**Two-pole fuse disconnector for 22 x 58 cartridge fuses**

**Who and why**
- Panel builders need to protect and isolate machine circuits in switchboards.
- Maintenance staff must see that a circuit is open and change fuses without tools.

**Electrical needs**
- 63 A at 500 V AC, 50 Hz. It isolates but does not switch load.
- Fuses: IEC 60269-2, caps 22.2 mm across, 58 mm long, losing up to 9.5 W each.
- 6 kV impulse: at least 5.5 mm of air at every open gap. 20 kA fault current behind its fuses.
- Both poles open together, with a visible break.
- A blown fuse shows from the front.

**Fit**
- Clips on a 35 x 7.5 mm rail (IEC 60715) and comes off with a screwdriver.
- Four 17.5 mm modules wide (70 mm).
- Front passes a cover window 46 mm high, centred on the rail. Behind the cover, 44 mm at most from the rail seat.
- At most 130 mm high, and 80 mm deep from the rail seat when shut.
- At most 400 g without fuses.

**Use**
- Bare stranded copper cable up to 50 mm² (about 9 mm across), tightened with a PZ2 driver at 2.5 N m. Cable pull 236 N.
- One hand opens both poles with 60 N or less. The handle survives 150 N at the ends of its travel.
- Stays open or shut by itself; 1,600 operations.
- IP20 when wired. Open and empty, a 12 mm finger must not reach live metal.
- Indoors, in a dry switchboard.

**Business**
- 50,000 a year, mid-priced.
- One- and three-pole versions will follow and should share the tooling.
- We mould and stamp low-voltage switchgear. Assembly is by hand, so pieces should go in from one side. Mould slides are dear.

---

**A 58 mm fuse behind a 46 mm window**

The fuse stands upright behind the cover but is longer than the window. A drawer that pulls it straight forward therefore fails: 58 mm does not pass 46 mm. The fuse has to turn and leave endwise.

I put it in a carrier that swings. The pivot lies 38 mm ahead of the rail seat and 44.2 mm above the body's underside. Shut, the fuse leans 12 degrees forward. After a swing of 57 degrees it points 21 degrees above level, so it slides out by hand but does not drop out.

The swing draws the upper cap forward and lifts the lower cap, so the upper jaws open to the front and the lower jaws open upward. Each pole then breaks at both ends. A curved housing wall, 47.2 mm from the pivot, pushes home a fuse that was left standing proud.

**One pole, used twice**

A single 70 mm housing would save some joining pieces, but each pole count would need its own large moulds. I make a complete 35 mm pole and join two with three barbed connectors. A steel pin ties the handles. A three-pole version needs more connectors and a longer pin.

Each housing splits across the pole into two shells, so clips, carrier and latch are all laid in from one side. A front-and-back split would have to run through the pivot bearings to let the carrier in, and need pieces from several directions. The shells are PA6-GF30 V0, with 1.6 mm walls round most of the edge, side plates about 2 mm thick and half a degree of draft. Openings run out at the seam, which leaves one shell free of slides and the other with one, at the rear.

The seam steps aside at the terminals, where inner lips lap it and lengthen the path from live metal. Four tubular rivets hold each pole, since snap hooks could spring open in a fault. Three are long and run in moulded sleeves; a short one closes the foot. The lowest corner of each pole is cut back to 24 mm wide, and the lower screw stands 3 mm aside to suit.

**Carrying 63 A while the copper warms**

The clips are 1.5 mm half-hard copper, silver-plated, made in progressive dies. Their tails are 12 mm wide: 63 A / 18 mm² = 3.5 A/mm².

Copper jaws alone would lose grip as they warm and relax. A 0.8 mm stainless spring behind each clip keeps them pressed. The jaws are flat, so they accept the leaning fuse, and their flared mouths lead the caps in.

The two fuses lose 2 x 9.5 = 19 W. Heat leaves through the tails and cables, and through vents at the ends, front, nose and side.

**Clamping 50 mm² in a narrow pole**

A lug would need more width and length than bare strand, and a screw tip on the strand would cut it. I use a folded steel cage round the tail. The M6 screw bears on the tail and draws the cage forward, squeezing the cable against the copper. At 2.5 N m the clamp force is about 2.5 / (0.2 x 0.006) = 2,100 N.

The cage opens to 10.4 mm, and the cable entry is 12.2 mm wide. After 9.45 mm of travel the cage meets the screw's head, with its tooth 0.95 mm short of the tail. A 16 mm² cable is still gripped: even pressed solid across the 12.4 mm cage, it would be 16 / 12.4 = 1.3 mm thick. A 10 mm² cable could spread to 10 / 12.4 = 0.8 mm and stay loose, though the screw feels tight. The screw stays at one depth, held captive because its 10 mm head cannot pass the 7.5 mm access hole. The cage slides in a close pocket that takes the torque. Its end wall takes cable pull after 0.2 mm of slip.

**The carrier as handle, shield and detent**

The carrier is one moulding in PBT-GF30 V0, which swells less with moisture than a polyamide and so keeps its pivots free. It needs two slides, for the bore and the lens window; I accept them because one piece replaces a handle, a tube and a spring.

The tube's back wall runs on between the upper jaws. With the carrier open and empty, that wall stands between the mouth and the upper clip. The upper clip's base is set 4 mm behind its tail to let the wall pass.

A leaf on the tube's back snaps over a housing ridge at each end of the swing. It is 1.1 mm thick and 20.3 mm long, and bends about 1 mm: 1.5 x 1.1 x 1 / 20.3² = 0.4% strain. No separate spring is needed.

**A lamp that needs no supply**

A small board in the handle touches both fuse caps through two sprung wires. A sound fuse shorts it. A blown fuse puts the line voltage on it: 500 V / 960 kilohms = 0.5 mA, enough for a low-current LED. The model shows the board bare: its resistors and LED have still to be chosen and drawn. A red lens with a light pipe brings that small light to the front.

**Holding the rail**

Fixed hooks take the rail's upper lip. A red acetal latch takes the lower one. Its two moulded arms ride on slanted housing faces and push it back up, so there is no loose spring. A screwdriver in its loop pulls it down. The housing reaches 5.5 mm behind the seat, within the rail's 7.5 mm.

**Bought parts and assembly**

Screws and rivets are bought; fuses are ordered separately.

1. Solder the wires to the board, slide it into the carrier, and snap in cap and lens.
2. Fit spring, cage and screw to each clip, and grease the jaws.
3. Lay terminals, carrier and latch into the first shell. The carrier goes in open and is swung shut.
4. Close with the second shell and roll the rivets.
5. Snap three connectors into one pole, press in the tie pin, and press on the second pole.

**Check against the brief**

The changes asked for below are not yet in the model that follows. All of them hold up its release.

- Width: met, 70 mm. The tie pin ends 0.2 mm inside each side.
- Height: met, 112 + 2 x 5.3 = 122.6 mm over the cable collars, and 112 + 2 x 8 = 128 mm once they grow.
- Depth shut: met, 69 mm.
- Cover: met. The nose is 45 mm high and the shoulders lie 43 mm from the seat.
- Mass: met as drawn, about 350 g of the 400 g allowed without fuses. The parts still to be added must be weighed too.
- Rail: met for clipping on, but missed for taking off with one screwdriver, since there are two latches and neither stays down. The recess is 35.5 mm, and the latch's 1.2 mm slot and the hooks' 1.45 mm slots take the 1 mm lips. Pulled down 2.8 mm, the latch clears the rail's edge by 0.8 mm.
- Fuse size: met. The carrier's bore starts at 22.7 mm for the 22.2 mm caps.
- Cable size: met from 16 to 50 mm², with 10.4 x 12.2 mm for a 9 mm strand, but missed for thinner cables. The cage's tooth must stand 0.95 mm higher to reach the tail, which leaves 10.4 - 0.95 = 9.45 mm for the strand; its shape has to be worked out.
- Cable pull and tightening torque: to be tested.
- Open gaps: missed until the swing is nearly done, and to be tested at 6 kV. I estimate about 7 mm at the lower cap and more at the upper one. The lower gap passes 5.5 mm only near the end of the swing, so fuses may be handled only with the carrier fully open. A longer lip above the mouth must bar the fuse until the gap is wide enough; its reach has to be worked out.
- Opening force: missed with dry jaws. I estimate 30 to 40 N with greased jaws, which is to be tested, but about 80 N if they run dry. The backing springs must be softened until dry jaws open at 60 N too, then pass the 63 A and 20 kA tests.
- 150 N on the handle: to be tested. At the open stop it puts 75 x 58 / 11.3 = 385 N on each pole's ledge.
- Staying open and shut, and 1,600 operations: to be tested.
- 63 A heating and the 20 kA fault: to be tested.
- Finger safety, open and empty: to be tested. I estimate that the finger stays 7 mm from the clips.
- IP20: to be tested wired. The cable entries are safe only with their conductors in.
- Blown-fuse lamp: missed until the board has its resistors and LED, then to be tested. It lights only with a load connected, and it passes 0.5 mA to that load until the carrier is opened.
- Common opening and shared tooling: met by the tie pin and the repeated pole.
- Load switching: none, as the brief allows. The front must warn against opening under load; that marking is not in the model yet.
- Visible break: missed at the upper gap. The swung-out fuses show, but the tube's back wall stands in front of the upper gap. The lip above the mouth must be made clear, to show the empty upper jaws over a loaded fuse; that view has to be checked.
- Cost: not costed. Piece and mould costs at 50,000 a year must be worked out before release.

Three more points stay open. Industrial switchgear asks for a path of up to 8 mm over polyamide at 500 V, so I claim 500 V and no more. Collars 1.5 mm high would leave only about 4.3 mm from live metal to a cable entry's rim. Mine are 5.3 mm high: with the cage pulled to 2.8 mm from the body's end, that makes 2.8 + 5.3 = 8.1 mm, of which draft takes 0.1 mm. A 50 mm² cable undoes this: with 1.4 mm of insulation it is 9 + 2 x 1.4 = 11.8 mm across, too thick for the 10.6 mm entry, so bare strand runs to the rim and misses the 8 mm. The collars must grow to 8 mm and widen inside to take the insulation in, in a shape still to be worked out. M6 x 16 screws would stop only 5.7 mm behind the shoulder; M6 x 14 screws with 3.6 mm heads stop 43 - 35 = 8 mm behind it. The seam through each collar has no lap and leaves only about 5 mm, which misses the 8 mm: the inner lips must run on into the collars, in a shape still to be worked out. The paths through the vents and the other seams have still to be measured. The cage has no apron, so the fitter must open it fully before inserting the cable. This misses safe clamping: a cable slipped behind a half-open cage would stay loose and overheat, so a sprung flap must shut that space; room for it behind the open cage, now 0.1 mm, has still to be found. The rail latch has no parked position, so one screwdriver cannot hold both poles' latches down: each needs a catch at the bottom of its travel, which has yet to be designed.

design.py (build123d, millimetres) builds the pieces and their assembly, and ends with product, the parts list, where each made piece names the folder of its shop programs. Its other words: bodies: what moves as one, the first standing still; joins: how the copies of a body hold; joints: a tree, each at 0 in the pose drawn; after: joints that move first; holds_by: the pair that keeps a setting, or hand, or load; flexible: thin and springy; stops: copies that meet at the end of a range; couples: gears, screws, belts and cables; followers: pushed along until they touch; order: each copy with the way it comes from, and how far; show: about six seconds of the product at work; stands: false if it is held, hung or bolted down; mounted: what a wall, door or bench holds; set: formed after fitting; comes_out: pulls right out; prop: only held or worked on; bends: pressed aside as the other moves; limbs: a latch, tab or flap that bends as part of its piece; yearly: how many are made in a year; spec: the ratings, loads, sizes and flows of such a product; tools: tool points with their payload. Part 1 of 2:

FILE: design.py
"""Two-pole disconnector for 22 x 58 fuses, 63 A at 500 V AC, for a 35 mm DIN rail.

A pole's frame: x across the pole from its middle, y forward from the rail seat, z up from the body's underside.
The carrier's frame: origin on the pivot, z along the fuse, y toward the handle.
"""
from functools import cache
from math import atan2, cos, degrees, radians, sin, tan

from build123d import *


# Housing
POLE, HEIGHT, SHOULDER, WALL, DRAFT, PLAY = 35, 112, 43, 1.6, 0.5, 0.1
SIDE, PLATE, CHEEK_IN = POLE / 2, 15.2, 13.5  # x of a shell's outer face, its inner face and the cheek's rim
SEAM, SEAM_LOW, SEAM_HIGH = 1, 21, (96, 109)  # x of the seam; heights of its steps
NOTCH_X, NOTCH_Z, NOTCH_KNEE, NOTCH_RISE = -6.5, 17.5, 9.6, 0.3
COLLAR_W, COLLAR_H = 15.2, 5.3  # 8 mm of creepage from the cage to the entry's rim, but less through the seam or with a thick cable in
RAIL_LOW, RAIL_HIGH, RAIL_SLOT, BACK = 52.5, 88, 1.2, -5.5  # IEC 60715 rail 35 x 7.5
HOOK_W, HOOK_REACH, RIB_W, RAIL_LIP, BUMP = 5.9, 2.5, 2.2, 1, 0.45
RAIL_MID, NOSE, LEDGE_END = (RAIL_LOW + RAIL_HIGH) / 2, 45, 49.3  # DIN 43880 nose
NOSE_LOW, NOSE_HIGH = RAIL_MID - NOSE / 2, RAIL_MID + NOSE / 2
CHEEK = [(52.8, NOSE_LOW, 3), (59.6, 59), (57.9, 70.3), (53, 81.5), (58.1, 90.3), (54, 91.9), (48, NOSE_HIGH)]
TONGUE = [(56.7, 87.5), (60.5, 87.5), (61.5, 88.2), (58.2, 90.2)]
PANEL_Y, PANEL_DEEP, GRIP_DEEP = (10.1, 36.8), 0.4, 1.3
GRIP = [(10.1, -1), (11.6, 4.8), (15.4, 7.8), (31.6, 7.8), (35.3, 4.8), (36.8, -1)]
VENT_W, VENT_LONG, END_VENT_Y, END_VENT_DEEP, NOSE_VENT_Y = 2, 8, (24.6, 27.9, 31.2, 34.5), 2.8, (48.8, 52.2)
END_VENT_LONG, END_WALL, SKIN, LAP, FOOT_LAP = 4.5, 2.3, 1.2, 6, 15.9  # creepage from the terminals to the outside
SIDE_VENTS, SIDE_VENT_FOOT = [(27.6, 57.5), (23.6, 62.5), (19.6, 67.5)], 44.7
FRONT_VENT_Z, FRONT_VENT_END = (29, 33, 37, 41), 12
SEAL_HOLE, SEAL_D = (56.4, 57.9), 2
RIVETS, FOOT_RIVET = [(5.5, 95.5), (38.6, 95.5), (38.6, 22.6)], (-1.6, 4.2)
RIVET_D, RIVET_WALL, RIVET_HEAD, RIVET_ROLL = 4, 0.5, 6, 5.6  # DIN 7340
RIVET_SEAT, SEAT_DEEP, FOOT_SEAT_DEEP = 6.2, 1.3, 0.8  # grips in the middle of the rivets' range
FOOT = [(1.8, 0.2), (-1.9, 0.2), (BACK, 2.3, 1.5), (BACK, 7.5, 2), (1.8, 7.5)]
SLEEVE, LEAD_IN = 6.6, 0.4
POCKETS = [(30, 94.6, 0), (30, 20.6, 0), (3.5, 56.5, 90)]
POCKET_L, POCKET_W, POCKET_IN, POCKET_MOUTH, POCKET_DEEP = 4.8, 2, 12, (8.1, 2.8), 1.1

# Carrier and fuse
PIVOT, PIVOT_D, PIVOT_BORE, TILT, SWING = (38, 44.2), 7, 3.7, 12, 57
FUSE_D, FUSE_L, FUSE_CAP = 22.2, 58, 16  # IEC 60269-2, 22 x 58
FUSE_Y, FUSE_FOOT, GUIDE_R = -16.5, -20.5, 47.2
BODY_X, BODY_BACK, BODY_TOP, RIM, RIM_DEEP = 13.2, -7.3, 41, 1.6, 1.5
RING_Z, RING_R, BORE_R, SPINE_X, SPINE_FRONT, SPINE_BACK = (-3.5, 16), 13.3, 11.35, 10.4, -3.3, -10
SHROUD_Y, SHROUD_TOP = -24.8, 29.5  # the tube's back passes between the upper jaws, and bars the mouth when the carrier is open
POST_Y, POST_H = (-25.5, -23.3), (3.5, 6)  # two posts on the floor keep the lower cap on its contact wire
HANDLE = [(6.9, 39.4), (10.2, 48.7), (20.7, 54.4, 1), (19.6, 38.6), (18.2, 38.8), (17.7, 32.3), (18.9, 32.5), (17.7, 20.3)]
HANDLE_ARC, HANDLE_X, HANDLE_CHEEK, WING_FOOT = (13.9, 30.8), SIDE - 0.2, 2, 23.5
HEEL = [(17.6, 20.3), (16.7, 15.1), (13.4, 6.6, 3), (10.8, 6.4), (8.9, 14, 5)]
TIE, TIE_D, TIE_HOLE, CATCH, CATCH_W = (14.6, 36.9), 3, 3.1, (1.5, 36.3), 2.4
KNURL_D, KNURL_L = 3.12, 16  # the knurl is drawn at its mean size; its teeth rise to 3.3
CHAMBER_X, CHAMBER_BACK, SLOT_W, SLOT_FOOT, CAP_T = 9, -3.4, 2.5, -18, 1.5
CHAMBER_STEPS = [(12.2, 15.5), (13.8, 19.9), (16.2, 31.5)]  # front and floor of each step
LENS_Z, LENS_SEAT, LENS, WINDOW = 27.8, 17.8, (12.8, 5.2), (9, 3.2)
PIPE_W, PIPE_END = 3, 1.8
LEAF_Y, LEAF_T, LEAF_ROOT, NUB, NUB_R, CREST_R = -30, 1.1, 3.7, (-30.3, -16.6), 1.3, 34.85  # detent leaf
NUB_X = 9.4  # the nub passes between the tips of the rear pole connectors
RIDGES = {0: [(36.6, -0.9), (CREST_R, 3.1, 0.8), (36.5, 17)],  # at each end of the swing: radius, and angle from the nub
          SWING: [(36.4, -9.7), (CREST_R, -6.3, 0.8), (36.2, 1.1), (37.5, 1.1), (36.9, -6.8)]}

# Indicator
BOARD_W, BOARD_T, BOARD_Y, BOARD_FOOT, BOARD_TOP = 20, 1, -1.6, 15.6, 39.4
WIRE_D, WIRE_HOLE, WIRE_R, ARCH_R = 0.7, 0.9, 1.5, 7.3
WIRE_AT = {"upper": (8.6, 19), "lower": (-8.6, 17)}  # x and z of the holes in the board
WIRE_FLOOR, WIRE_KNEE, WIRE_RAMP = -5.1, 4.5, -2.6  # the lower wire's knee bears on its groove's floor

# Clips and terminals
LOW_X, SCREW_IN = 3, 8  # the lower screw stands aside of the notch
TERMINALS = {"upper": (0, HEIGHT - SCREW_IN), "lower": (LOW_X, SCREW_IN)}
CLIP_T, CLIP_R, FLARE, FLARE_L = 1.5, 1.5, 30, 2.2
TAIL_Y, TAIL_W, TAIL_PAST = 15.5, 12, 4.9
UPPER_Y, UPPER_Z, UPPER_W, UPPER_JAW, JOGGLE_Z, JOGGLE = 11.5, 80, 10, 16.2, 87.6, 45
LOWER_Z, LOWER_W, LOWER_JAW, LOWER_WING = 21, 7, 12.5, 5
LOWER_Y = TAIL_Y + CLIP_T + CLIP_R + LOWER_W / 2
SPRING_T, SPRING_W, SPRING_R, SPRING_LEAN = 0.8, 7, 3.2, 6
CAGE_T, CAGE_R, CAGE_W, CAGE_H, CAGE_L, CAGE_Y = 2, 1, 12.4, 12.8, 10, 2.7  # takes 50 mm2
TOOTH_L, TOOTH_W, TOOTH_H, LAP_GAP = 5, 2.4, 0.4, 0.05
CAGE_X, CAGE_WALL = CAGE_W / 2 + CAGE_T + 2 * PLAY, 2.4  # the cage's pocket takes the screw's torque
CAGE_ENDS = SCREW_IN - CAGE_L / 2 - 2 * PLAY, SCREW_IN + CAGE_L / 2 + 2 * PLAY  # of its pocket, from the body's end
LIP_END = CAGE_Y + 0.5, CAGE_ENDS[1] + 5  # of the seam's rear lips
ENTRY_Y, ENTRY_WALL = (CAGE_Y + CAGE_T, TAIL_Y - 2 * PLAY), 23
SCREW_D, SCREW_L, SCREW_PITCH, HEAD_D, HEAD_H = 6, 14, 1, 10, 3.6  # short terminal screw, which keeps its head 8 mm behind the shoulder
ACCESS_D, HEAD_STOP, CAGE_ROOM = 7.5, 35, 32

# Rail latch
LATCH_X, LATCH_TRAVEL, LATCH_BACK, LATCH_FACE, LATCH_TOP = -7.7, 2.8, -0.25, -3.1, -5.3
GUIDE_LOW, GUIDE_STEP, GUIDE_END, LIP_Y, HEAD_X, STEM_X, LOOP_X = 21.8, 33.8, 2.7, -3.3, 4.85, 1.3, 7.4
SHOULDER_Z, ARM_ROOT, ARM_X, WING_X, WING_Z = 24, 24, (3.1, 5.6), 8.1, 48.8
STOP_Z = 45.5  # the guide's ledges, on which the feet of the pulled latch's wings land
CAM_FOOT, CAM_ANGLE, LOBE_Z, LOBE_R, PRELOAD = (5.85, 42.4), 30, 45.9, 1, 0.06  # off the rail the acetal arms rest almost unstressed
EAR_X, EAR_Z = 6.35, 53.5  # the rail's lower edge pushes the ears 0.5 down, which preloads the arms
LOBE_X = CAM_FOOT[0] + (LOBE_Z - CAM_FOOT[1]) * tan(radians(CAM_ANGLE)) - LOBE_R / cos(radians(CAM_ANGLE)) + PRELOAD

# Bent strips and wires as they sit on the fuse: (straight, turn, radius), ...; the radius is a strip's inner one, but that of a wire's middle line; strips run from the middle of their base
JAWS = {name: [(FUSE_D / 2 - CLIP_R, 90, CLIP_R), (jaw, -FLARE, CLIP_R), (FLARE_L, 0, 0)] for name, jaw in (("upper", UPPER_JAW), ("lower", LOWER_JAW))}
SPRING_LEG = [(10.1, 90 + SPRING_LEAN, SPRING_R), (7.3, -20 - SPRING_LEAN, SPRING_R), (1.6, 0, 0)]
CAGE_SIDES = {way: [(CAGE_W / 2 - CAGE_R, 90, CAGE_R), (CAGE_H - 2 * CAGE_R + lap, 90, CAGE_R), (CAGE_W - CAGE_R - 0.8, 0, 0)] for way, lap in ((-1, 0), (1, CAGE_T + LAP_GAP))}
CAGE_TOP = CAGE_H + 3 * CAGE_T + LAP_GAP
LOWER_TAIL = [(LOWER_W / 2, -90, CLIP_R), (LOWER_Z - CLIP_R - SCREW_IN + TAIL_PAST, 0, 0)]
JOGGLE_SLANT = (TAIL_Y - UPPER_Y - (2 * CLIP_R + CLIP_T) * (1 - cos(radians(JOGGLE)))) / sin(radians(JOGGLE))
JOGGLE_END = JOGGLE_Z + (2 * CLIP_R + CLIP_T) * sin(radians(JOGGLE)) + JOGGLE_SLANT * cos(radians(JOGGLE))
UPPER_TAIL = [(JOGGLE_Z - UPPER_Z, JOGGLE, CLIP_R), (JOGGLE_SLANT, -JOGGLE, CLIP_R), (HEIGHT - SCREW_IN + TAIL_PAST - JOGGLE_END, 0, 0)]
WIRE_START = BOARD_Y + BOARD_T + 0.8
WIRES = {"upper": [(5.45, -90, WIRE_R), (6.6, 45, WIRE_R), (0, -80, ARCH_R), (2.2, 0, 0)],
         "lower": [(2.2, 80, WIRE_R), (11.2, -5, ARCH_R), (13.6, 40, ARCH_R), (1, 0, 0)]}  # the lower wire slants away from the upper cap
CAGE_TRAVEL = TAIL_Y + CLIP_T + SCREW_L - CAGE_Y - CAGE_TOP  # until the cage meets the screw's head
FAR = 150


def side_view(x):
    return Plane.YZ.offset(x)


def rear_view(y):
    """Sketches in x and z; they extrude toward -y."""
    return Plane.XZ.offset(-y)


def outline(points, mode=Mode.ADD):
    """Adds a polygon to the open sketch; a point's third number rounds its corner."""
    face = Face(Wire.make_polygon([p[:2] for p in points]))
    for u, v, r in (p for p in points if len(p) == 3):
        face = face.fillet_2d(r, [face.vertices().sort_by_distance((u, v))[0]])
    add(face if face.normal_at().Z > 0 else -face, mode=mode)


def patch(u0, u1, v0, v1, mode=Mode.ADD):
    outline([(u0, v0), (u1, v0), (u1, v1), (u0, v1)], mode)


def drafted(part, amount, both=False, mode=Mode.ADD, angle=DRAFT):
    """Extrudes the part's pending sketches, with walls that lean in by the mould's draft."""
    prisms = []
    for face, plane in zip(part.pending_faces, part.pending_face_planes):
        for way in (plane.z_dir * amount, -plane.z_dir * amount)[:1 + both]:
            prism = Solid.extrude(face, way)
            walls = [wall for wall in prism.faces() if abs(wall.normal_at().dot(plane.z_dir)) < 0.5]
            prisms.append(prism.draft(walls, Plane(plane.origin, z_dir=way), angle))
    part.pending_faces, part.pending_face_planes = [], []
    add(prisms, mode=mode)


def at_end(name, z):
    """A height given from the body's top or underside."""
    return HEIGHT - z if name == "upper" else z


def ridge_outline(swing):
    """A detent ridge, tied to the rear wall."""
    nub = TILT + swing + degrees(atan2(NUB[1], -NUB[0]))
    points = [(PIVOT[0] - r * cos(radians(nub + angle)), PIVOT[1] + r * sin(radians(nub + angle)), *corner) for r, angle, *corner in RIDGES[swing]]
    return [(1, points[0][1]), *points, (1, points[-1][1])]


def path(legs, start, heading, half=0.0):
    """The middle line of a bent strip or wire."""
    point, way = Vector(start), Vector(1, 0).rotate(Axis.Z, heading)
    with BuildLine() as line:
        for straight, turn, radius in legs:
            if straight:
                point = Line(point, point + way * straight) @ 1
            if turn:
                point, way = JernArc(point, way, radius + half, turn) @ 1, way.rotate(Axis.Z, turn)
    return line.wire()


def strip(legs, t, way=1):
    """The section of a bent strip from the middle of its base toward one side."""
    line = path([(s, turn * way, r) for s, turn, r in legs], (0, t / 2), 90 - 90 * way, t / 2)
    with BuildSketch() as section:
        add(Face(line.offset_2d(t / 2, side=Side.LEFT)))
        add(Face(line.offset_2d(t / 2, side=Side.RIGHT)))
    return section.sketch


@cache
def body_outline():
    with BuildSketch() as body:
        with BuildLine():
            FilletPolyline((SHOULDER, NOSE_LOW), CHEEK[0][:2], CHEEK[1], radius=CHEEK[0][2])
            ThreePointArc(*CHEEK[1:4])
            Line(*CHEEK[3:5])
            ThreePointArc(*CHEEK[4:7])
            Polyline(CHEEK[6], (SHOULDER, NOSE_HIGH), (SHOULDER, HEIGHT), (0, HEIGHT), (0, 0), (SHOULDER, 0), (SHOULDER, NOSE_LOW))
        make_face()
    return body.sketch


def notch_outline(rise=0.0):
    top = NOTCH_Z + rise
    return [(-2, top + (NOTCH_KNEE + 2) * NOTCH_RISE), (NOTCH_KNEE, top), (SHOULDER + 2, top), (SHOULDER + 2, -5), (-2, -5)]


def seam_start(side):
    return LOW_X if side < 0 else 0


def room_outline(side):
    """The hollow of a shell, between its ribs."""
    cut = Mode.SUBTRACT
    with BuildSketch() as guide:  # the curved wall that pushes the fuse home
        patch(SHOULDER - 2, 60, 80, NOSE_HIGH + 1)
        with Locations(PIVOT):
            Circle(GUIDE_R + WALL)
            Circle(GUIDE_R, mode=cut)
        patch(UPPER_Y + CLIP_T, 60, 85.5, 100, Mode.INTERSECT)
    with BuildSketch() as room:
        add(body_outline())
        offset(amount=-WALL, kind=Kind.INTERSECTION)
        patch(PIVOT[0], 48, 80, NOSE_HIGH - 1)
        add(guide.sketch, mode=cut)
        for name in TERMINALS:  # cage pockets, and the walls that the screws' heads bear on
            edge, (outer, inner) = at_end(name, 0), CAGE_ENDS
            patch(0, CAGE_ROOM, at_end(name, inner), at_end(name, inner + CAGE_WALL), cut)
            patch(0, CAGE_Y - PLAY, edge, at_end(name, inner), cut)
            patch(0, ENTRY_WALL, edge, at_end(name, outer), cut)
            patch(0, SHOULDER, edge, at_end(name, END_WALL), cut)
            patch(HEAD_STOP, HEAD_STOP + WALL, edge, at_end(name, 14 - (side > 0)), cut)  # the mating shell's wall ends short of the rivet sleeve
        low, high = UPPER_Z - UPPER_W / 2 - PLAY, UPPER_Z + UPPER_W / 2 + PLAY  # the upper clip's seat
        patch(0, UPPER_Y + 1, low - WALL, low, cut)
        patch(0, UPPER_Y - SPRING_T - PLAY, UPPER_Z - WALL / 2, UPPER_Z + WALL / 2, cut)
        patch(0, UPPER_Y + CLIP_T + 2, high, high + WALL, cut)
        front = LOWER_Y + LOWER_W / 2 + 2 * PLAY  # the lower clip's seat
        patch(TAIL_Y - 2 * PLAY - WALL, TAIL_Y - 2 * PLAY, 14, LOWER_Z - 0.8, cut)
        patch(LOWER_Y - WALL / 2, LOWER_Y + WALL / 2, 14, LOWER_Z - SPRING_T - PLAY, cut)
        patch(front, front + 1.1, 14, LOWER_Z + 1.8, cut)
        for swing in RIDGES:
            outline(ridge_outline(swing), cut)
        with Locations(PIVOT):
            Circle(PIVOT_D / 2 + 0.3)
        with Locations(*RIVETS):
            Rectangle(SLEEVE + 0.3 * (side > 0), SLEEVE + 0.3 * (side > 0), mode=cut if side < 0 else Mode.ADD)
        (rear, z), (front, _), half = *RIVETS[:2], SLEEVE / 2
        if side > 0:
            patch(front - half - 0.15, front + half + 0.15, z - half - 1.2, z)
            patch(WALL, rear + half + 0.15, z - half, z + half + 0.6)
        else:
            patch(0, rear, z - half, z + half, cut)
            patch(0, LIP_END[0], CAGE_ENDS[1], LIP_END[1], cut)  # the root of the lower seam lip
    return room.sketch


@cache
def shell_room(side):
    start, room = seam_start(side), room_outline(side)
    with BuildPart() as hollow:
        with BuildSketch(side_view(start)):
            add(room)
            if side < 0:
                outline(notch_outline(WALL + 0.3), Mode.SUBTRACT)
        drafted(hollow, side * PLATE - start)
        if side < 0:
            with BuildSketch(side_view(start)):
                add(room)
            drafted(hollow, -CAGE_X)
    return hollow.part


def seam_laps(gap=0.0):
    """The latch shell's inner lips behind and beside each terminal; with a gap, their rebates in the mating shell."""
    (floor, roof), (outer, inner), skin, grow = ENTRY_Y, CAGE_ENDS, SKIN - gap, 3 * gap
    back, front, (step, tip) = CAGE_Y - PLAY + grow, SHOULDER - WALL - PLAY + grow, (size + grow for size in LIP_END)
    rear_lip = [(skin, skin), (floor + grow, skin), (floor + grow, outer + grow), (back, outer + grow), (back, inner - grow), (step, inner - grow), (step, tip), (skin, tip)]
    end_lip = [(roof - grow, skin), (front, skin), (front, END_WALL + grow), (ENTRY_WALL + grow, END_WALL + grow), (ENTRY_WALL + grow, outer + grow), (roof - grow, outer + grow)]
    with BuildPart() as laps:
        for name, (x, _) in TERMINALS.items():
            for lip, long in ((rear_lip, LAP if name == "upper" else FOOT_LAP - x), (end_lip, LAP)):
                with BuildSketch(side_view(x)):
                    outline([(y, at_end(name, h)) for y, h in lip])
                drafted(laps, long + 1.5 * gap)
    return laps.part


@cache
def shell_openings(side):
    """What runs out at the seam: the carrier's mouth, cable entries, tail slots, screw holes, front vents and rebates."""
    start = seam_start(side)
    with BuildPart() as openings:
        with BuildSketch(side_view(start)):
            with Locations(PIVOT):
                Circle(GUIDE_R)
            patch(SHOULDER + 2, FAR, NOSE_LOW + WALL, FAR, Mode.INTERSECT)
            patch(LEDGE_END, SHOULDER + 2 * GUIDE_R, NOSE_LOW - 2, TONGUE[0][1])
        drafted(openings, side * CHEEK_IN - start)
        for name, (x, z) in TERMINALS.items():
            with BuildSketch(side_view(start)):
                floor, roof = ENTRY_Y
                outline([(y, at_end(name, h)) for y, h in ((floor, 4), (roof, 4), (roof, 1 - COLLAR_H), (roof + 1, -COLLAR_H), (roof + 1, -COLLAR_H - 1.5), (floor, -COLLAR_H - 1.5))])
                patch(TAIL_Y - 0.15, TAIL_Y + CLIP_T + 0.15, at_end(name, 12), at_end(name, 16))
                if name == "upper":
                    patch(UPPER_Y - 0.15, UPPER_Y + CLIP_T + 0.15, UPPER_Z, JOGGLE_Z)
            drafted(openings, x + side * (TAIL_W / 2 + PLAY) - start)
            with Locations(Plane((x, SHOULDER, z), x_dir=(1, 0, 0), z_dir=(0, 1, 0))):
                Cylinder(ACCESS_D / 2, 2 * (SHOULDER - HEAD_STOP + 1))
                Cone(ACCESS_D / 2, ACCESS_D / 2 + 1.5, 1.5)
        if side > 0:
            with BuildSketch(side_view(start)):
                with Locations(*[(SHOULDER - WALL / 2, z) for z in FRONT_VENT_Z]):
                    Rectangle(2 * WALL, VENT_W)
            drafted(openings, FRONT_VENT_END - start)
            with BuildSketch(side_view(start)):  # room for the latch shell's foot
                patch(-2, FOOT[-1][0] + 0.2, -2, FOOT[-1][1] + 0.2)
            drafted(openings, SIDE - RIB_W - start)
            add(seam_laps(PLAY))
    return openings.part


@cache
def shell_seam(side):
    """The other shell's side of the seam, which steps aside to pass through both terminals."""
    gap = PLAY * (side > 0)
    low = [(-FAR, -FAR), (FAR, -FAR), (FAR, SEAM_LOW + gap), (-FAR, SEAM_LOW + gap)]
    high = [(-FAR, FAR), (FAR, FAR), (FAR, SEAM_HIGH[0] + gap), (CAGE_Y + gap, SEAM_HIGH[0] + gap), (CAGE_Y + gap, SEAM_HIGH[1] + gap), (-FAR, SEAM_HIGH[1] + gap)]
    with BuildPart() as beyond:
        with BuildSketch(side_view(SEAM)):
            Rectangle(2 * FAR, 2 * FAR)
            outline(low if side < 0 else high, Mode.SUBTRACT)
        for step, x in ((low, LOW_X), (high, 0)):
            with BuildSketch(side_view(x)):
                outline(step)
        extrude(amount=-side * FAR)
    return beyond.part


@cache
def shell_recesses(side):
    """What is sunk in from the side: panel, grips, vents, pockets and rivet seats."""
    face, inward = side * SIDE, -side
    low_face = NOTCH_X if side < 0 else face
    with BuildPart() as recesses:
        with BuildSketch(side_view(face)):
            patch(*PANEL_Y, -1, HEIGHT + 1)
            with Locations(*RIVETS[1:]):
                Circle(4.2, mode=Mode.SUBTRACT)
            with Locations(PIVOT):
                Circle(5.3, mode=Mode.SUBTRACT)
            outline([(BACK - 1, 104.3), (0.6, HEIGHT + 1), (BACK - 1, HEIGHT + 1)])
        extrude(amount=inward * PANEL_DEEP)
        for name, x in (("upper", face), ("lower", low_face)):
            if x == face:
                with BuildSketch(side_view(x)):
                    outline([(y, at_end(name, z)) for y, z in GRIP])
                extrude(amount=inward * GRIP_DEEP)
            with BuildSketch(side_view(x)):
                with Locations(*[(y, at_end(name, 0)) for y in END_VENT_Y]):
                    SlotOverall(2 * (END_VENT_DEEP if x == face else SKIN), VENT_W, rotation=90)  # blind in the notch, where the cage is near
            drafted(recesses, inward * END_VENT_LONG)
            if side < 0:
                with BuildSketch(side_view(x)):  # grooves beside the screws
                    with Locations((SHOULDER, TERMINALS[name][1])), GridLocations(0, 3.2, 1, 3):
                        Rectangle(1.2, 1.8)
                drafted(recesses, TERMINALS[name][0] - ACCESS_D / 2 - 1.8 - x)
        with BuildSketch(side_view(face)):
            with Locations(*[(y, NOSE_HIGH) for y in NOSE_VENT_Y]):
                SlotOverall(7.4, VENT_W, rotation=90)
        drafted(recesses, inward * VENT_LONG)
        with BuildSketch(side_view(face)):
            with Locations(*RIVETS):
                Circle(RIVET_SEAT / 2)
        extrude(amount=inward * SEAT_DEEP)
        with BuildSketch(side_view(low_face)):
            with Locations(FOOT_RIVET):
                Circle(RIVET_SEAT / 2)
        extrude(amount=inward * FOOT_SEAT_DEEP)
        with BuildSketch(side_view(face)):  # the seal wire's groove
            with Locations(Location(SEAL_HOLE, -30)):
                Rectangle(4, SEAL_D - 0.2, align=(Align.MIN, Align.CENTER))
        extrude(amount=inward * 0.8)
        for y, z, turn in POCKETS:
            with BuildSketch(side_view(face)):
                with Locations((y, z)):
                    SlotOverall(*POCKET_MOUTH, rotation=turn)
            extrude(amount=inward * POCKET_DEEP)
            for deep, lead in ((POCKET_DEEP, 1.6), (POCKET_DEEP + 1.4, 0)):
                with BuildSketch(side_view(face + inward * deep)):
                    with Locations((y, z)):
                        Rectangle(POCKET_L + lead, POCKET_W, rotation=turn)
            loft(ruled=True)
    return recesses.part


@cache
def latch_guide(side):
    """One half of the latch's guide: a lip, a slanted face for the arm, and both stops."""
    start, end = (-SIDE, LATCH_X) if side < 0 else (GUIDE_END, LATCH_X)
    cam_top = CAM_FOOT[0] + (STOP_Z - CAM_FOOT[1]) * tan(radians(CAM_ANGLE))
    channel = [(LOOP_X + 0.3, GUIDE_LOW - 1), (LOOP_X + 0.3, SHOULDER_Z), (CAM_FOOT[0], SHOULDER_Z), CAM_FOOT, (cam_top, STOP_Z), (WING_X + 0.25, STOP_Z), (WING_X + 0.25, RAIL_LOW + 1)]
    lips = [(4.5, GUIDE_LOW - 1), (2, GUIDE_LOW + 1.5), (2, GUIDE_STEP - 0.1), (HEAD_X + 0.25, GUIDE_STEP), (HEAD_X + 0.25, RAIL_LOW + 1)]
    with BuildPart() as groove:
        with BuildSketch(rear_view(1)):
            outline([(LATCH_X + side * x, z) for x, z in [(-1, GUIDE_LOW - 1), *channel, (-1, RAIL_LOW + 1)]])
        extrude(amount=FAR)
        with BuildSketch(side_view(end)):
            patch(LIP_Y - PLAY, 2, 0, HEIGHT)
        drafted(groove, start - end, mode=Mode.INTERSECT)
    with BuildPart() as guide:
        with BuildSketch(side_view(start)):
            outline([(0.5, GUIDE_LOW), (0.5, RAIL_LOW), (-3.7, RAIL_LOW), (BACK, RAIL_LOW - 1.6), (BACK, GUIDE_LOW)])
        drafted(guide, end - start)
        add(groove.part, mode=Mode.SUBTRACT)
        with BuildSketch(rear_view(1)):
            outline([(LATCH_X + side * x, z) for x, z in [(-1, GUIDE_LOW - 1), *lips, (-1, RAIL_LOW + 1)]])
        extrude(amount=FAR, mode=Mode.SUBTRACT)
        if side > 0:
            with BuildSketch(side_view(SEAM)):
                patch(0, 1, 0, HEIGHT)
            extrude(amount=-FAR, mode=Mode.SUBTRACT)
    return guide.part


@cache
def shell_rear(side):
    """The room behind the rear wall, which leans in from the side toward the seam."""
    with BuildPart() as rear:
        with BuildSketch(side_view(-side * SIDE)):
            patch(-FAR, POLE * tan(radians(DRAFT)), -FAR, FAR)
        drafted(rear, side * POLE)
    return rear.part


@cache
def rear_gap():
    """The room between the mating shell's latch guide and its edge rib."""
    with BuildPart() as gap:
        with BuildSketch(rear_view(0.5)):
            patch(GUIDE_END, SIDE - RIB_W, -1, RAIL_LOW + 0.5)
        drafted(gap, 25, angle=-DRAFT)
        add(shell_rear(1), mode=Mode.INTERSECT)
    return gap.part


def make_shell(side):
    """side -1: the latch shell, which carries the rivet sleeves; side +1: the mating shell."""
    start, face, inward, cut = seam_start(side), side * SIDE, -side, Mode.SUBTRACT
    with BuildPart() as shell:
        with BuildSketch(side_view(start)):
            add(body_outline())
            patch(-1, 1, 0, HEIGHT)
        drafted(shell, face - start)
        add(shell_rear(side), mode=cut)
        for name, (x, _) in TERMINALS.items():  # collars round the cable entries
            with BuildSketch(side_view(start)):
                outline([(y, at_end(name, h)) for y, h in ((1, 0.4), (2.2, -1.5), (2.2, -COLLAR_H), (19.2, -COLLAR_H), (19.2, -1.5), (20.4, 0.4))])
            drafted(shell, x + side * COLLAR_W / 2 - start)
            chamfer(shell.edges().sort_by_distance((x + side * COLLAR_W / 2, 11, at_end(name, -COLLAR_H)))[0], 1.2)
        if side < 0:
            with BuildSketch(side_view(SEAM)):  # the tongue that leads the fuse in
                outline([(55, 86.8), (59.5, 86.8), *TONGUE[2:], (56, 90.2)])
            drafted(shell, -CHEEK_IN - SEAM)
            with BuildSketch(side_view(face)):
                outline(notch_outline())
            drafted(shell, NOTCH_X - face, mode=cut)
        add(shell_room(side), mode=cut)

        # Bosses and ribs on the side plate
        plate = side * (PLATE + 0.5)
        with BuildSketch(side_view(plate)):
            with Locations(PIVOT):
                Circle(4.7)
            with Locations(SEAL_HOLE):
                Circle(2.2)
            patch(PIVOT[0] + 2, LEDGE_END + 3, NOSE_LOW + 1, NOSE_LOW + 5)  # backs the ledge, which stops the open carrier
        extrude(amount=side * CHEEK_IN - plate)
        with BuildSketch(side_view(plate)):
            for y, z, turn in POCKETS:
                with Locations((y, z)):
                    Rectangle(POCKET_L + 3.4, POCKET_W + 3.4, rotation=turn)
            jaw_top = LOWER_Z + strip(JAWS["lower"], CLIP_T).bounding_box().max.Y + 3 * PLAY
            patch(15, 24, jaw_top, jaw_top + 1.2)
            jaw_front = UPPER_Y + strip(JAWS["upper"], CLIP_T).bounding_box().max.Y + 3 * PLAY
            patch(jaw_front, jaw_front + 1.2, UPPER_Z - UPPER_W / 2, UPPER_Z + UPPER_W / 2 + 1)
        drafted(shell, side * POCKET_IN - plate)
        for name, (x, z) in TERMINALS.items():
            if side > 0 or name == "upper":
                with BuildSketch(side_view(plate)):
                    patch(1, CAGE_ROOM, z - 0.6, z + 0.6)
                    if name == "lower":  # roofs the vents that the cage passes
                        patch(ENTRY_WALL - 0.5, END_VENT_Y[2] + VENT_W, 1, END_VENT_DEEP + 1)
                drafted(shell, x + side * CAGE_X - plate)
        add(shell_seam(side), mode=cut)
        add(shell_openings(side), mode=cut)

        # Rail foot
        with BuildSketch(side_view(face)):
            outline([(0.5, HEIGHT - 0.2), (-2.5, HEIGHT - 0.2), (BACK, 105.5, 4), (BACK, RAIL_HIGH - HOOK_REACH), (-3.7, RAIL_HIGH - HOOK_REACH), (-RAIL_LIP - BUMP, RAIL_HIGH), (0.5, RAIL_HIGH)])
        drafted(shell, inward * HOOK_W)
        with BuildSketch(side_view(face)):  # presses the rail's lip into the hook
            outline([(0.5, 81.6), (-BUMP, 84.4), (0.5, 87.2)])
        extrude(amount=inward * 3)
        add(latch_guide(side))
        if side < 0:
            with BuildSketch(side_view(0)):  # sleeves that part the rivets from live metal and pilot the mating shell
                with Locations(*RIVETS):
                    Rectangle(SLEEVE - 0.1, SLEEVE - 0.1)
            drafted(shell, PLATE)
            chamfer(shell.edges().group_by(Axis.X)[-1], LEAD_IN)
            add(seam_laps())
            with BuildSketch(side_view(NOTCH_X)):
                outline(FOOT)
            drafted(shell, SIDE - RIB_W - PLAY - NOTCH_X)
            with BuildSketch(side_view(SEAM)):
                outline(TONGUE)
            drafted(shell, CHEEK_IN - SEAM)
        else:
            with BuildSketch(side_view(face)):
                outline([(0.5, 0.2), *FOOT[1:3], (BACK, RAIL_LOW - 1.6), (-3.7, RAIL_LOW), (0.5, RAIL_LOW)])
            extrude(amount=-RIB_W)
            add(rear_gap(), mode=cut)

        add(shell_recesses(side), mode=cut)
        with BuildSketch(side_view(0)):
            with Locations(*RIVETS, FOOT_RIVET):
                Circle(RIVET_D / 2 + PLAY / 2)
        drafted(shell, SIDE, both=True, mode=cut, angle=-DRAFT)
        with BuildSketch(side_view(face)):
            with Locations(SEAL_HOLE):
                Circle(SEAL_D / 2)
            with Locations(PIVOT):
                Circle(PIVOT_D / 2 + 0.15)
            for y, z, turn in POCKETS:
                with Locations((y, z)):
                    Rectangle(POCKET_L, POCKET_W, rotation=turn)
        extrude(amount=side * POCKET_IN - face, mode=cut)
        if side < 0:
            with BuildSketch(side_view(face)):
                for y, top in SIDE_VENTS:
                    with Locations((y, (top + SIDE_VENT_FOOT) / 2)):
                        SlotOverall(top - SIDE_VENT_FOOT, VENT_W, rotation=90)
            extrude(amount=SIDE - PLATE, mode=cut)
    return shell.part


def make_latch_shell():
    return make_shell(-1)


def make_mating_shell():
    return make_shell(1)


@cache
def carrier_hollow():
    """All that opens along the fuse: bore, indicator chamber, wire slots and finger scoop."""
    top = 70
    with BuildPart() as hollow:
        with BuildSketch(Plane.XY.offset(SLOT_FOOT)):  # the lower wire's groove
            patch(SLOT_W - CHAMBER_X, -CHAMBER_X, BODY_BACK - 4, WIRE_RAMP)
        drafted(hollow, top - SLOT_FOOT, angle=-DRAFT)
        with BuildSketch(Plane.YZ):
            outline([(WIRE_FLOOR - 0.3, SLOT_FOOT - 1), (WIRE_FLOOR, WIRE_KNEE), (WIRE_RAMP, BOARD_FOOT), (0, BOARD_FOOT), (0, SLOT_FOOT - 1)])
        extrude(amount=-SIDE, mode=Mode.SUBTRACT)
        with BuildSketch(Plane.XY.offset(FUSE_FOOT)):
            with Locations((0, FUSE_Y)):
                Circle(BORE_R)
        drafted(hollow, top - FUSE_FOOT, angle=-DRAFT)
        for front, floor in CHAMBER_STEPS:
            with BuildSketch(Plane.XY.offset(floor)):
                grown = (floor - CHAMBER_STEPS[0][1]) * tan(radians(DRAFT))
                patch(-CHAMBER_X - grown, CHAMBER_X + grown, CHAMBER_BACK - grown, front)
                if floor == CHAMBER_STEPS[0][1]:
                    edge, flank = BOARD_W / 2 + PLAY, 1.5  # V grooves for the board's edges
                    groove = [(edge - flank, BOARD_Y - flank), (edge, BOARD_Y), (edge, BOARD_Y + BOARD_T), (edge - flank, BOARD_Y + BOARD_T + flank)]
                    outline(groove + [(-x, y) for x, y in groove[::-1]])
                    patch(CHAMBER_X - SLOT_W, CHAMBER_X, BODY_BACK - 4, 0)
                    patch(SLOT_W - CHAMBER_X, -CHAMBER_X, BODY_BACK - 4, 0)
            drafted(hollow, top - floor, angle=-DRAFT)
        cap_seat = (BODY_TOP - CAP_T, 1 - CHAMBER_X, CHAMBER_X - 1, 10, 17)
        scoop = (BODY_TOP, HANDLE_CHEEK - HANDLE_X, HANDLE_X - HANDLE_CHEEK, BODY_BACK - 2, 18)
        for floor, *sides in (cap_seat, scoop):
            with BuildSketch(Plane.XY.offset(floor)):
                patch(*sides)
            drafted(hollow, top - floor, angle=-DRAFT)
    return hollow.part


@cache
def lens_window():
    with BuildPart() as window:
        with BuildSketch(rear_view(LENS_SEAT)):
            with Locations((0, LENS_Z)):
                SlotOverall(LENS[0] + 0.3, LENS[1] + 0.3)
        extrude(amount=-FAR)
        with BuildSketch(rear_view(LENS_SEAT)):
            with Locations((0, LENS_Z)):
                Rectangle(*WINDOW)
        drafted(window, LENS_SEAT - CHAMBER_STEPS[1][0] + 0.5)
    return window.part


def make_carrier():
    cut, lean = Mode.SUBTRACT, radians(90 - TILT - SWING)
    neck = [((z * sin(lean) - (NOSE_LOW + WALL + 0.04 - PIVOT[1])) / cos(lean), z) for z in (13.3, 4.7)]  # lies on the ledge when open
    seal = Vector(SEAL_HOLE[0] - PIVOT[0], SEAL_HOLE[1] - PIVOT[1]).rotate(Axis.Z, TILT)
    with BuildSketch() as handle:
        outline(HANDLE)
        with BuildLine():
            ThreePointArc(HANDLE[0], HANDLE_ARC, HANDLE[-1])
            Polyline(HANDLE[-1], (0, HANDLE[-1][1]), HANDLE[0])
        make_face(mode=cut)
    with BuildSketch() as body:
        outline([(BODY_BACK, RING_Z[0] + 0.3), (BODY_BACK, BODY_TOP + 1), (12, BODY_TOP + 1), (18.3, 31), *HEEL, *neck, (-0.2, 3.2), (-0.2, RING_Z[0] + 0.3)])
        with Locations(Location(seal, -20)):  # the seal wire's notch
            SlotCenterPoint((3, 0), (0, 0), 2.4, mode=cut)
    with BuildSketch() as sunk:
        add(body.sketch)
        offset(amount=-RIM, kind=Kind.ARC)
        patch(-FAR, FAR, BODY_TOP - RIM, FAR, cut)
    with BuildPart() as carrier:
        with BuildSketch(Plane.XY.offset(RING_Z[0])):  # the tube that draws the fuse
            with Locations((0, FUSE_Y)):
                Circle(RING_R)
            outline([(-BODY_X + 1.7, BODY_BACK + 0.5), (-RING_R + 0.4, FUSE_Y), (RING_R - 0.4, FUSE_Y), (BODY_X - 1.7, BODY_BACK + 0.5)])
            patch(-SIDE, SIDE, BODY_BACK + 0.5, 0, cut)
        extrude(amount=SHROUD_TOP - RING_Z[0])
        with BuildSketch(side_view(0)):  # its windows for the jaws
            behind = FUSE_Y - RING_R - 1
            outline([(BODY_BACK + 1, RING_Z[1]), (SHROUD_Y, RING_Z[1], 1), (SHROUD_Y, SHROUD_TOP - 2), (behind, SHROUD_TOP), (behind, FAR), (BODY_BACK + 1, FAR)])
            outline([(0, RING_Z[0]), (SHROUD_Y, RING_Z[0]), (SHROUD_Y, LEAF_ROOT + 0.3), (behind, LEAF_ROOT + 0.3), (behind, -FAR), (0, -FAR)])
        drafted(carrier, SIDE, both=True, mode=cut, angle=-DRAFT)
        with BuildSketch(side_view(0)):
            add(body.sketch)
        drafted(carrier, BODY_X, both=True)
        for way in (-1, 1):
            with BuildSketch(side_view(way * BODY_X)):
                add(sunk.sketch)
            drafted(carrier, -way * RIM_DEEP, mode=cut)
        with BuildSketch(side_view(0)):
            add(handle.sketch)
        drafted(carrier, HANDLE_X, both=True)
        for way in (-1, 1):
            with BuildSketch(side_view(way * BODY_X)):  # the wings end blunt
                patch(HANDLE_ARC[0], FAR, HEEL[1][1], WING_FOOT)
            drafted(carrier, way * SIDE, mode=cut, angle=-DRAFT)
        with BuildSketch(side_view(0)):  # spine, floor and posts
            outline([(SPINE_BACK, 0), (SPINE_FRONT, 0), (SPINE_FRONT, FUSE_FOOT - 1.8, 3.2), (POST_Y[0], FUSE_FOOT - 1.8, 0.5),
                     *[(y, FUSE_FOOT + high) for y, high in zip(POST_Y, POST_H)], (POST_Y[1], FUSE_FOOT + 0.3), (SPINE_BACK, FUSE_FOOT + 0.3)])
        drafted(carrier, SPINE_X, both=True)
        with BuildSketch(side_view(0)):  # the detent leaf, which also shuts the back of the lower window
            outline([(LEAF_Y, NUB[1]), (LEAF_Y + LEAF_T, NUB[1]), (LEAF_Y + LEAF_T, LEAF_ROOT, 0.7), (SHROUD_Y + 0.5, LEAF_ROOT), (SHROUD_Y + 0.5, LEAF_ROOT + 2.3), (LEAF_Y, LEAF_ROOT + 2.3)])
        drafted(carrier, SPINE_X, both=True)
        with BuildSketch(side_view(0)):
            with Locations(NUB):
                Circle(NUB_R)
        drafted(carrier, NUB_X, both=True)
        for diameter, mode, angle in ((PIVOT_D, Mode.ADD, DRAFT), (PIVOT_BORE, cut, -DRAFT)):
            with BuildSketch(side_view(0)):
                Circle(diameter / 2 + HANDLE_X * tan(radians(angle)))
            drafted(carrier, HANDLE_X, both=True, mode=mode, angle=angle)
        with BuildSketch(side_view(0)):
            with Locations(TIE):
                Circle(TIE_HOLE / 2)
            with Locations(CATCH):
                Rectangle(CATCH_W, CATCH_W)
        extrude(amount=SIDE, both=True, mode=cut)
        rims = [(way * HANDLE_X, y, z - d / 2) for way in (-1, 1) for (y, z), d in (((0, 0), PIVOT_D), (TIE, TIE_HOLE))]
        chamfer([carrier.edges().sort_by_distance(rim)[0] for rim in rims], LEAD_IN)
        add(carrier_hollow(), mode=cut)
        add(lens_window(), mode=cut)
    return carrier.part


def make_indicator_cap():
    """Shuts the chamber and holds the board down; its arms catch in the carrier's square holes."""
    x, under, ledge = CHAMBER_X, BODY_TOP - CAP_T, CATCH[1] + CATCH_W / 2 - PLAY
    tip, root, foot = CATCH[0] - CATCH_W / 2 + 0.2, 9.5, CATCH[1] - CATCH_W / 2
    with BuildPart() as cap:
        with BuildSketch(Plane.XY.offset(under)):
            patch(-x, x, CHAMBER_BACK, 15.8)
            patch(-x + 1.2, x - 1.2, 10, 16.8)
            for way in (-1, 1):
                patch(way * (x - 2), way * x, tip - 1, root, Mode.SUBTRACT)
        extrude(amount=CAP_T)
        with BuildSketch(Plane.XY.offset(ledge)) as arms:
            patch(-x, x, root, root + 1.2)
            for way in (-1, 1):
                patch(way * (x - 1), way * x, tip, root)
        extrude(amount=under - ledge + 0.5)
        extrude(arms.sketch, foot - ledge)
        with BuildSketch(rear_view(tip)):
            for way in (-1, 1):
                outline([(way * x, foot), (way * (x + 0.7), ledge - 0.5), (way * (x + 0.7), ledge), (way * x, ledge)])
        extrude(amount=0.4 - CATCH_W)
        with BuildSketch(side_view(0)):
            outline([(7.6, BODY_TOP), (8.6, BODY_TOP + 3), (16, BODY_TOP + 3), (16.4, BODY_TOP)])
        extrude(amount=0.6, both=True)
    return cap.part


def make_lens():
    """Origin: the middle of its seat."""
    x, grip = WINDOW[0] / 2 - PLAY, CHAMBER_STEPS[1][0] - LENS_SEAT - 1.5 * PLAY
    with BuildPart() as lens:
        with BuildSketch(rear_view(0)):
            SlotOverall(*LENS)
        extrude(amount=-1.2)
        with BuildSketch():
            for way in (-1, 1):
                outline([(way * u, v) for u, v in ((x, 0), (x, grip), (x + 0.4, grip), (x + 0.4, grip - 0.4), (x - 0.1, grip - 1.6), (x - 1.2, grip - 1.6), (x - 1.2, 0))])
            patch(-PIPE_W / 2, PIPE_W / 2, PIPE_END - LENS_SEAT, 0)  # light pipe
        extrude(amount=WINDOW[1] / 2 - 0.15, both=True)
    return lens.part


def make_indicator_board():
    """Its y runs down the carrier's z, so that the parts face the lens."""
    with BuildPart() as board:
        with BuildSketch():
            patch(-BOARD_W / 2, BOARD_W / 2, -BOARD_TOP, -BOARD_FOOT)
            with Locations(*[(x, -z) for x, z in WIRE_AT.values()]):
                Circle(WIRE_HOLE / 2, mode=Mode.SUBTRACT)
        extrude(amount=BOARD_T)
    return board.part


def make_wire(name):
    """Soldered in the board; its arch presses on one cap of the fuse."""
    z = WIRE_AT[name][1]
    line = path(WIRES[name], (WIRE_START, z), 180)
    with BuildPart() as wire:
        with BuildSketch(rear_view(WIRE_START)):
            with Locations((0, z)):
                Circle(WIRE_D / 2)
        sweep(path=Plane.YZ * line)
    return wire.part


def make_upper_contact_wire():
    return make_wire("upper")


def make_lower_contact_wire():
    return make_wire("lower")


def make_upper_clip():
    """Base on z = 0, jaws toward +z, joggled tail toward -y."""
    with BuildPart() as clip:
        with BuildSketch(Plane.XZ):
            add([strip(JAWS["upper"], CLIP_T, way) for way in (-1, 1)])
        extrude(amount=UPPER_W / 2, both=True)
        with BuildSketch(Plane.YZ):
            add(strip(UPPER_TAIL, CLIP_T, -1))
        extrude(amount=TAIL_W / 2, both=True)
    return clip.part


def make_lower_clip():
    """Base on z = 0, jaws toward +z and widened to the rear, tail bent down."""
    half, knee = LOWER_W / 2, CLIP_R + CLIP_T + 1.5
    with BuildPart() as clip:
        with BuildSketch(Plane.XZ):
            add([strip(JAWS["lower"], CLIP_T, way) for way in (-1, 1)])
        extrude(amount=LOWER_W + LOWER_WING, both=True)
        with BuildSketch(Plane.YZ):
            outline([(half, -1), (half, 20), (-half - LOWER_WING, 20), (-half - LOWER_WING, knee + LOWER_WING), (-half, knee), (-half, -1)])
        extrude(amount=SIDE, both=True, mode=Mode.INTERSECT)
        with BuildSketch(side_view(LOW_X)):
            add(strip(LOWER_TAIL, CLIP_T, -1))
        extrude(amount=TAIL_W / 2, both=True)
    return clip.part


def make_backing_spring():
    """Its tips press the jaws together."""
    with BuildPart() as spring:
        with BuildSketch(Plane.XZ):
            add([strip(SPRING_LEG, SPRING_T, way) for way in (-1, 1)])
        extrude(amount=SPRING_W / 2, both=True)
    return spring.part


def make_cage():
    """Folded box, case-hardened; the thread runs through both lapped flaps, and the inner one bears under the outer one's bend."""
    with BuildPart() as cage:
        with BuildSketch(Plane.XZ):
            add([strip(legs, CAGE_T, way) for way, legs in CAGE_SIDES.items()])
        extrude(amount=CAGE_L / 2, both=True)
        for z, mode in ((CAGE_T, Mode.ADD), (0, Mode.SUBTRACT)):  # the embossed tooth that grips the cable
            with BuildSketch(Plane.XY.offset(z)):
                Rectangle(TOOTH_L + 2 * TOOTH_H, TOOTH_W + 2 * TOOTH_H)
            extrude(amount=TOOTH_H, taper=45, mode=mode)
        with Locations((0, 0, CAGE_TOP)):
            Hole(SCREW_D / 2, 3 * CAGE_T)
    return cage.part


def make_terminal_screw():
    """M6 x 14 for a PZ2 driver, which passes the access hole."""
    with BuildPart() as screw:
        with BuildSketch(Plane.XZ):
            outline([(0, -SCREW_L), (2.4, -SCREW_L), (3, 0.6 - SCREW_L), (3, 0), (HEAD_D / 2, 0), (HEAD_D / 2, HEAD_H, 0.6), (0, HEAD_H)])
        revolve(axis=Axis.Z)
        with BuildSketch(Plane.XY.offset(HEAD_H)):
            Rectangle(4.8, 1)
            Rectangle(1, 4.8)
        extrude(amount=-2.8, mode=Mode.SUBTRACT)
    return screw.part


def make_latch():
    """In the pole's y and z, about its own middle in x."""
    (inner, outer), foot = ARM_X, STOP_Z + LATCH_TRAVEL
    with BuildPart() as latch:
        with BuildSketch(rear_view(LATCH_BACK)):
            outline([(0, 15.8), (LOOP_X, 15.8, 0.6), (LOOP_X, SHOULDER_Z), (outer, SHOULDER_Z), (outer, LOBE_Z - 2), (LOBE_X, LOBE_Z), (LOBE_X - 0.4, 47.2), (3.6, 47.2), (2.25, 33.2), (inner, 31.8),
                     (inner, ARM_ROOT), (inner - 1, ARM_ROOT), (inner - 1, 31.6), (STEM_X - 0.2, 32.9), (STEM_X - 0.2, WING_Z), (EAR_X, WING_Z), (EAR_X, foot), (WING_X, foot),
                     (WING_X, RAIL_LOW - 0.2), (EAR_X, RAIL_LOW - 0.2), (EAR_X, EAR_Z, 0.5), (0, EAR_Z)])
            with Locations((LOBE_X, LOBE_Z)):
                Circle(LOBE_R)
            mirror(about=Plane.YZ)
            outline([(-LOOP_X, 15, 0.6), (1, 15), (1, 17), (-LOOP_X, 17)])
            patch(-4.5, 4.5, 17.4, 20.7, Mode.SUBTRACT)
        extrude(amount=LATCH_BACK - LATCH_FACE)
        with BuildSketch(rear_view(LATCH_BACK)):  # stem and nose
            patch(-STEM_X, STEM_X, 20.7, WING_Z + 1)
            patch(-HEAD_X, HEAD_X, WING_Z, RAIL_LOW + HOOK_REACH)
        drafted(latch, LATCH_BACK - LATCH_TOP)
        with BuildSketch(rear_view(LIP_Y)):  # the neck stands over the arms' way
            outline([(0, 42.6), (1, 42.6), (2.2, 43.4, 0.8), (2.2, 47.9, 2), (HEAD_X - 0.1, 48.1), (HEAD_X - 0.1, WING_Z + 1), (0, WING_Z + 1)])
            mirror(about=Plane.YZ)
        extrude(amount=LIP_Y - LATCH_TOP)
        with BuildSketch(Plane.YZ):  # the rail's lip runs down the ramp and lies under the nose
            outline([(-1.8, RAIL_LOW + HOOK_REACH), (LATCH_TOP, 50.8), (BACK - 1, 50.8), (BACK - 1, 56), (-1.8, 56)])
        extrude(amount=POLE, both=True, mode=Mode.SUBTRACT)
        with BuildSketch(Plane.YZ):
            patch(-RAIL_SLOT, 0, RAIL_LOW - PLAY, 56)
        extrude(amount=HEAD_X, both=True, mode=Mode.SUBTRACT)
    return latch.part


def make_pole_connector():
    """Its barbs catch behind the pockets of two poles."""
    y, reach = POCKET_L / 2 - PLAY, SIDE - POCKET_IN + PLAY
    with BuildPart() as connector:
        with BuildSketch():
            outline([(0, 0), (0, 3.3), (1, 3.3), (1, y), (reach, y), (reach, y + 0.55), (reach + 0.3, y + 0.55), (reach + 1.5, y - 0.2), (reach + 1.5, y - 0.9), (1, y - 0.9, 0.4), (1, 0)])
            mirror(about=Plane.YZ)
            mirror(about=Plane.XZ)
        extrude(amount=POCKET_W / 2 - PLAY, both=True)
    return connector.part


def make_rivet(grip):
    """DIN 7340 tubular rivet, as set."""
    bore = RIVET_D / 2 - RIVET_WALL
    with BuildPart() as rivet:
        with BuildSketch(Plane.XZ):
            outline([(bore, RIVET_WALL, 0.6), (RIVET_HEAD / 2, RIVET_WALL, 0.2), (RIVET_HEAD / 2, 0), (RIVET_D / 2, 0), (RIVET_D / 2, -grip), (RIVET_ROLL / 2, -grip),
                     (RIVET_ROLL / 2, -grip - RIVET_WALL, 0.2), (bore, -grip - RIVET_WALL, 0.6)])
        revolve(axis=Axis.Z)
    return rivet.part


def make_long_rivet():
    return make_rivet(POLE - 2 * SEAT_DEEP)


def make_short_rivet():
    return make_rivet(SIDE - NOTCH_X - 2 * FOOT_SEAT_DEEP)


def tie_profile():
    half = [(KNURL_D / 2, KNURL_L / 2), (TIE_D / 2, KNURL_L / 2 + 0.3), (TIE_D / 2, HANDLE_X + SIDE - 0.3), (TIE_D / 2 - 0.3, HANDLE_X + SIDE), (0, HANDLE_X + SIDE)]
    return [(r, -z) for r, z in half[::-1]] + half


def make_tie_pin():
    """Its knurled middle bites into both handles; its ends slip into the outer wings."""
    with BuildPart() as pin:
        with BuildSketch(Plane.XZ):
            outline(tie_profile())
        revolve(axis=Axis.Z)
    return pin.part


def make_fuse():
    """Sold separately."""
    with BuildPart() as fuse:
        with BuildSketch(Plane.XZ):
            r, top = FUSE_D / 2, FUSE_L - FUSE_CAP
            outline([(0, 0), (r, 0, 1), (r, FUSE_CAP), (r - 0.4, FUSE_CAP + 0.4), (r - 0.4, top - 0.4), (r, top), (r, FUSE_L, 1), (0, FUSE_L)])
        revolve(axis=Axis.Z)
    return fuse.part

POLES = [Pos(x, 0, COLLAR_H) for x in (-SIDE, SIDE)]
CARRIERS = [pole * Pos(0, *PIVOT) * Rot(-TILT, 0, 0) for pole in POLES]
FORWARD, ACROSS = Rot(-90, 0, 0), Rot(0, 90, 0)
SCREWS = [pole * Pos(x, 0, z) for pole in POLES for x, z in TERMINALS.values()]
CLIP_SEATS = [Pos(0, UPPER_Y, UPPER_Z) * FORWARD, Pos(0, LOWER_Y, LOWER_Z)]
WIRE_SEATS = {name: Pos(x, 0, 0) for name, (x, _) in WIRE_AT.items()}

if __name__ == "__main__":
    latch_shell, mating_shell, carrier, latch = make_latch_shell(), make_mating_shell(), make_carrier(), make_latch()
    cap, lens, board, upper_wire, lower_wire = make_indicator_cap(), make_lens(), make_indicator_board(), make_upper_contact_wire(), make_lower_contact_wire()
    upper_clip, lower_clip, spring, cage, screw = make_upper_clip(), make_lower_clip(), make_backing_spring(), make_cage(), make_terminal_screw()
    connector, long_rivet, short_rivet, pin, fuse = make_pole_connector(), make_long_rivet(), make_short_rivet(), make_tie_pin(), make_fuse()
    assembly = Compound(children=[
        *[pole * latch_shell for pole in POLES],  # Latch shell
        *[pole * mating_shell for pole in POLES],  # Mating shell
        *[pole * Pos(LATCH_X, 0, 0) * latch for pole in POLES],  # Latch
        *[pole * Pos(SIDE - SEAT_DEEP, *at) * ACROSS * long_rivet for pole in POLES for at in RIVETS],  # Long rivet
        *[pole * Pos(SIDE - FOOT_SEAT_DEEP, *FOOT_RIVET) * ACROSS * short_rivet for pole in POLES],  # Short rivet
        *[POLES[0] * Pos(SIDE, y, z) * Rot(turn, 0, 0) * connector for y, z, turn in POCKETS],  # Pole connector
        *[pole * CLIP_SEATS[0] * upper_clip for pole in POLES],  # Upper clip
        *[pole * CLIP_SEATS[1] * lower_clip for pole in POLES],  # Lower clip
        *[pole * seat * Pos(0, 0, -SPRING_T) * spring for pole in POLES for seat in CLIP_SEATS],  # Backing spring
        *[place * Pos(0, CAGE_Y, 0) * FORWARD * cage for place in SCREWS],  # Cage
        *[place * Pos(0, TAIL_Y + CLIP_T + SCREW_L, 0) * FORWARD * screw for place in SCREWS],  # Terminal screw
        *[place * carrier for place in CARRIERS],  # Carrier
        *[place * cap for place in CARRIERS],  # Indicator cap
        *[place * Pos(0, LENS_SEAT, LENS_Z) * lens for place in CARRIERS],  # Lens
        *[place * Pos(0, BOARD_Y, 0) * FORWARD * board for place in CARRIERS],  # Indicator board
        *[place * WIRE_SEATS["upper"] * upper_wire for place in CARRIERS],  # Upper contact wire
        *[place * WIRE_SEATS["lower"] * lower_wire for place in CARRIERS],  # Lower contact wire
        *[place * Pos(0, FUSE_Y, FUSE_FOOT) * fuse for place in CARRIERS],  # Fuse
        CARRIERS[0] * Pos(SIDE, *TIE) * ACROSS * pin,  # Tie pin-1
    ])


def point(place, *at):
    return list((place * Pos(*at)).position)
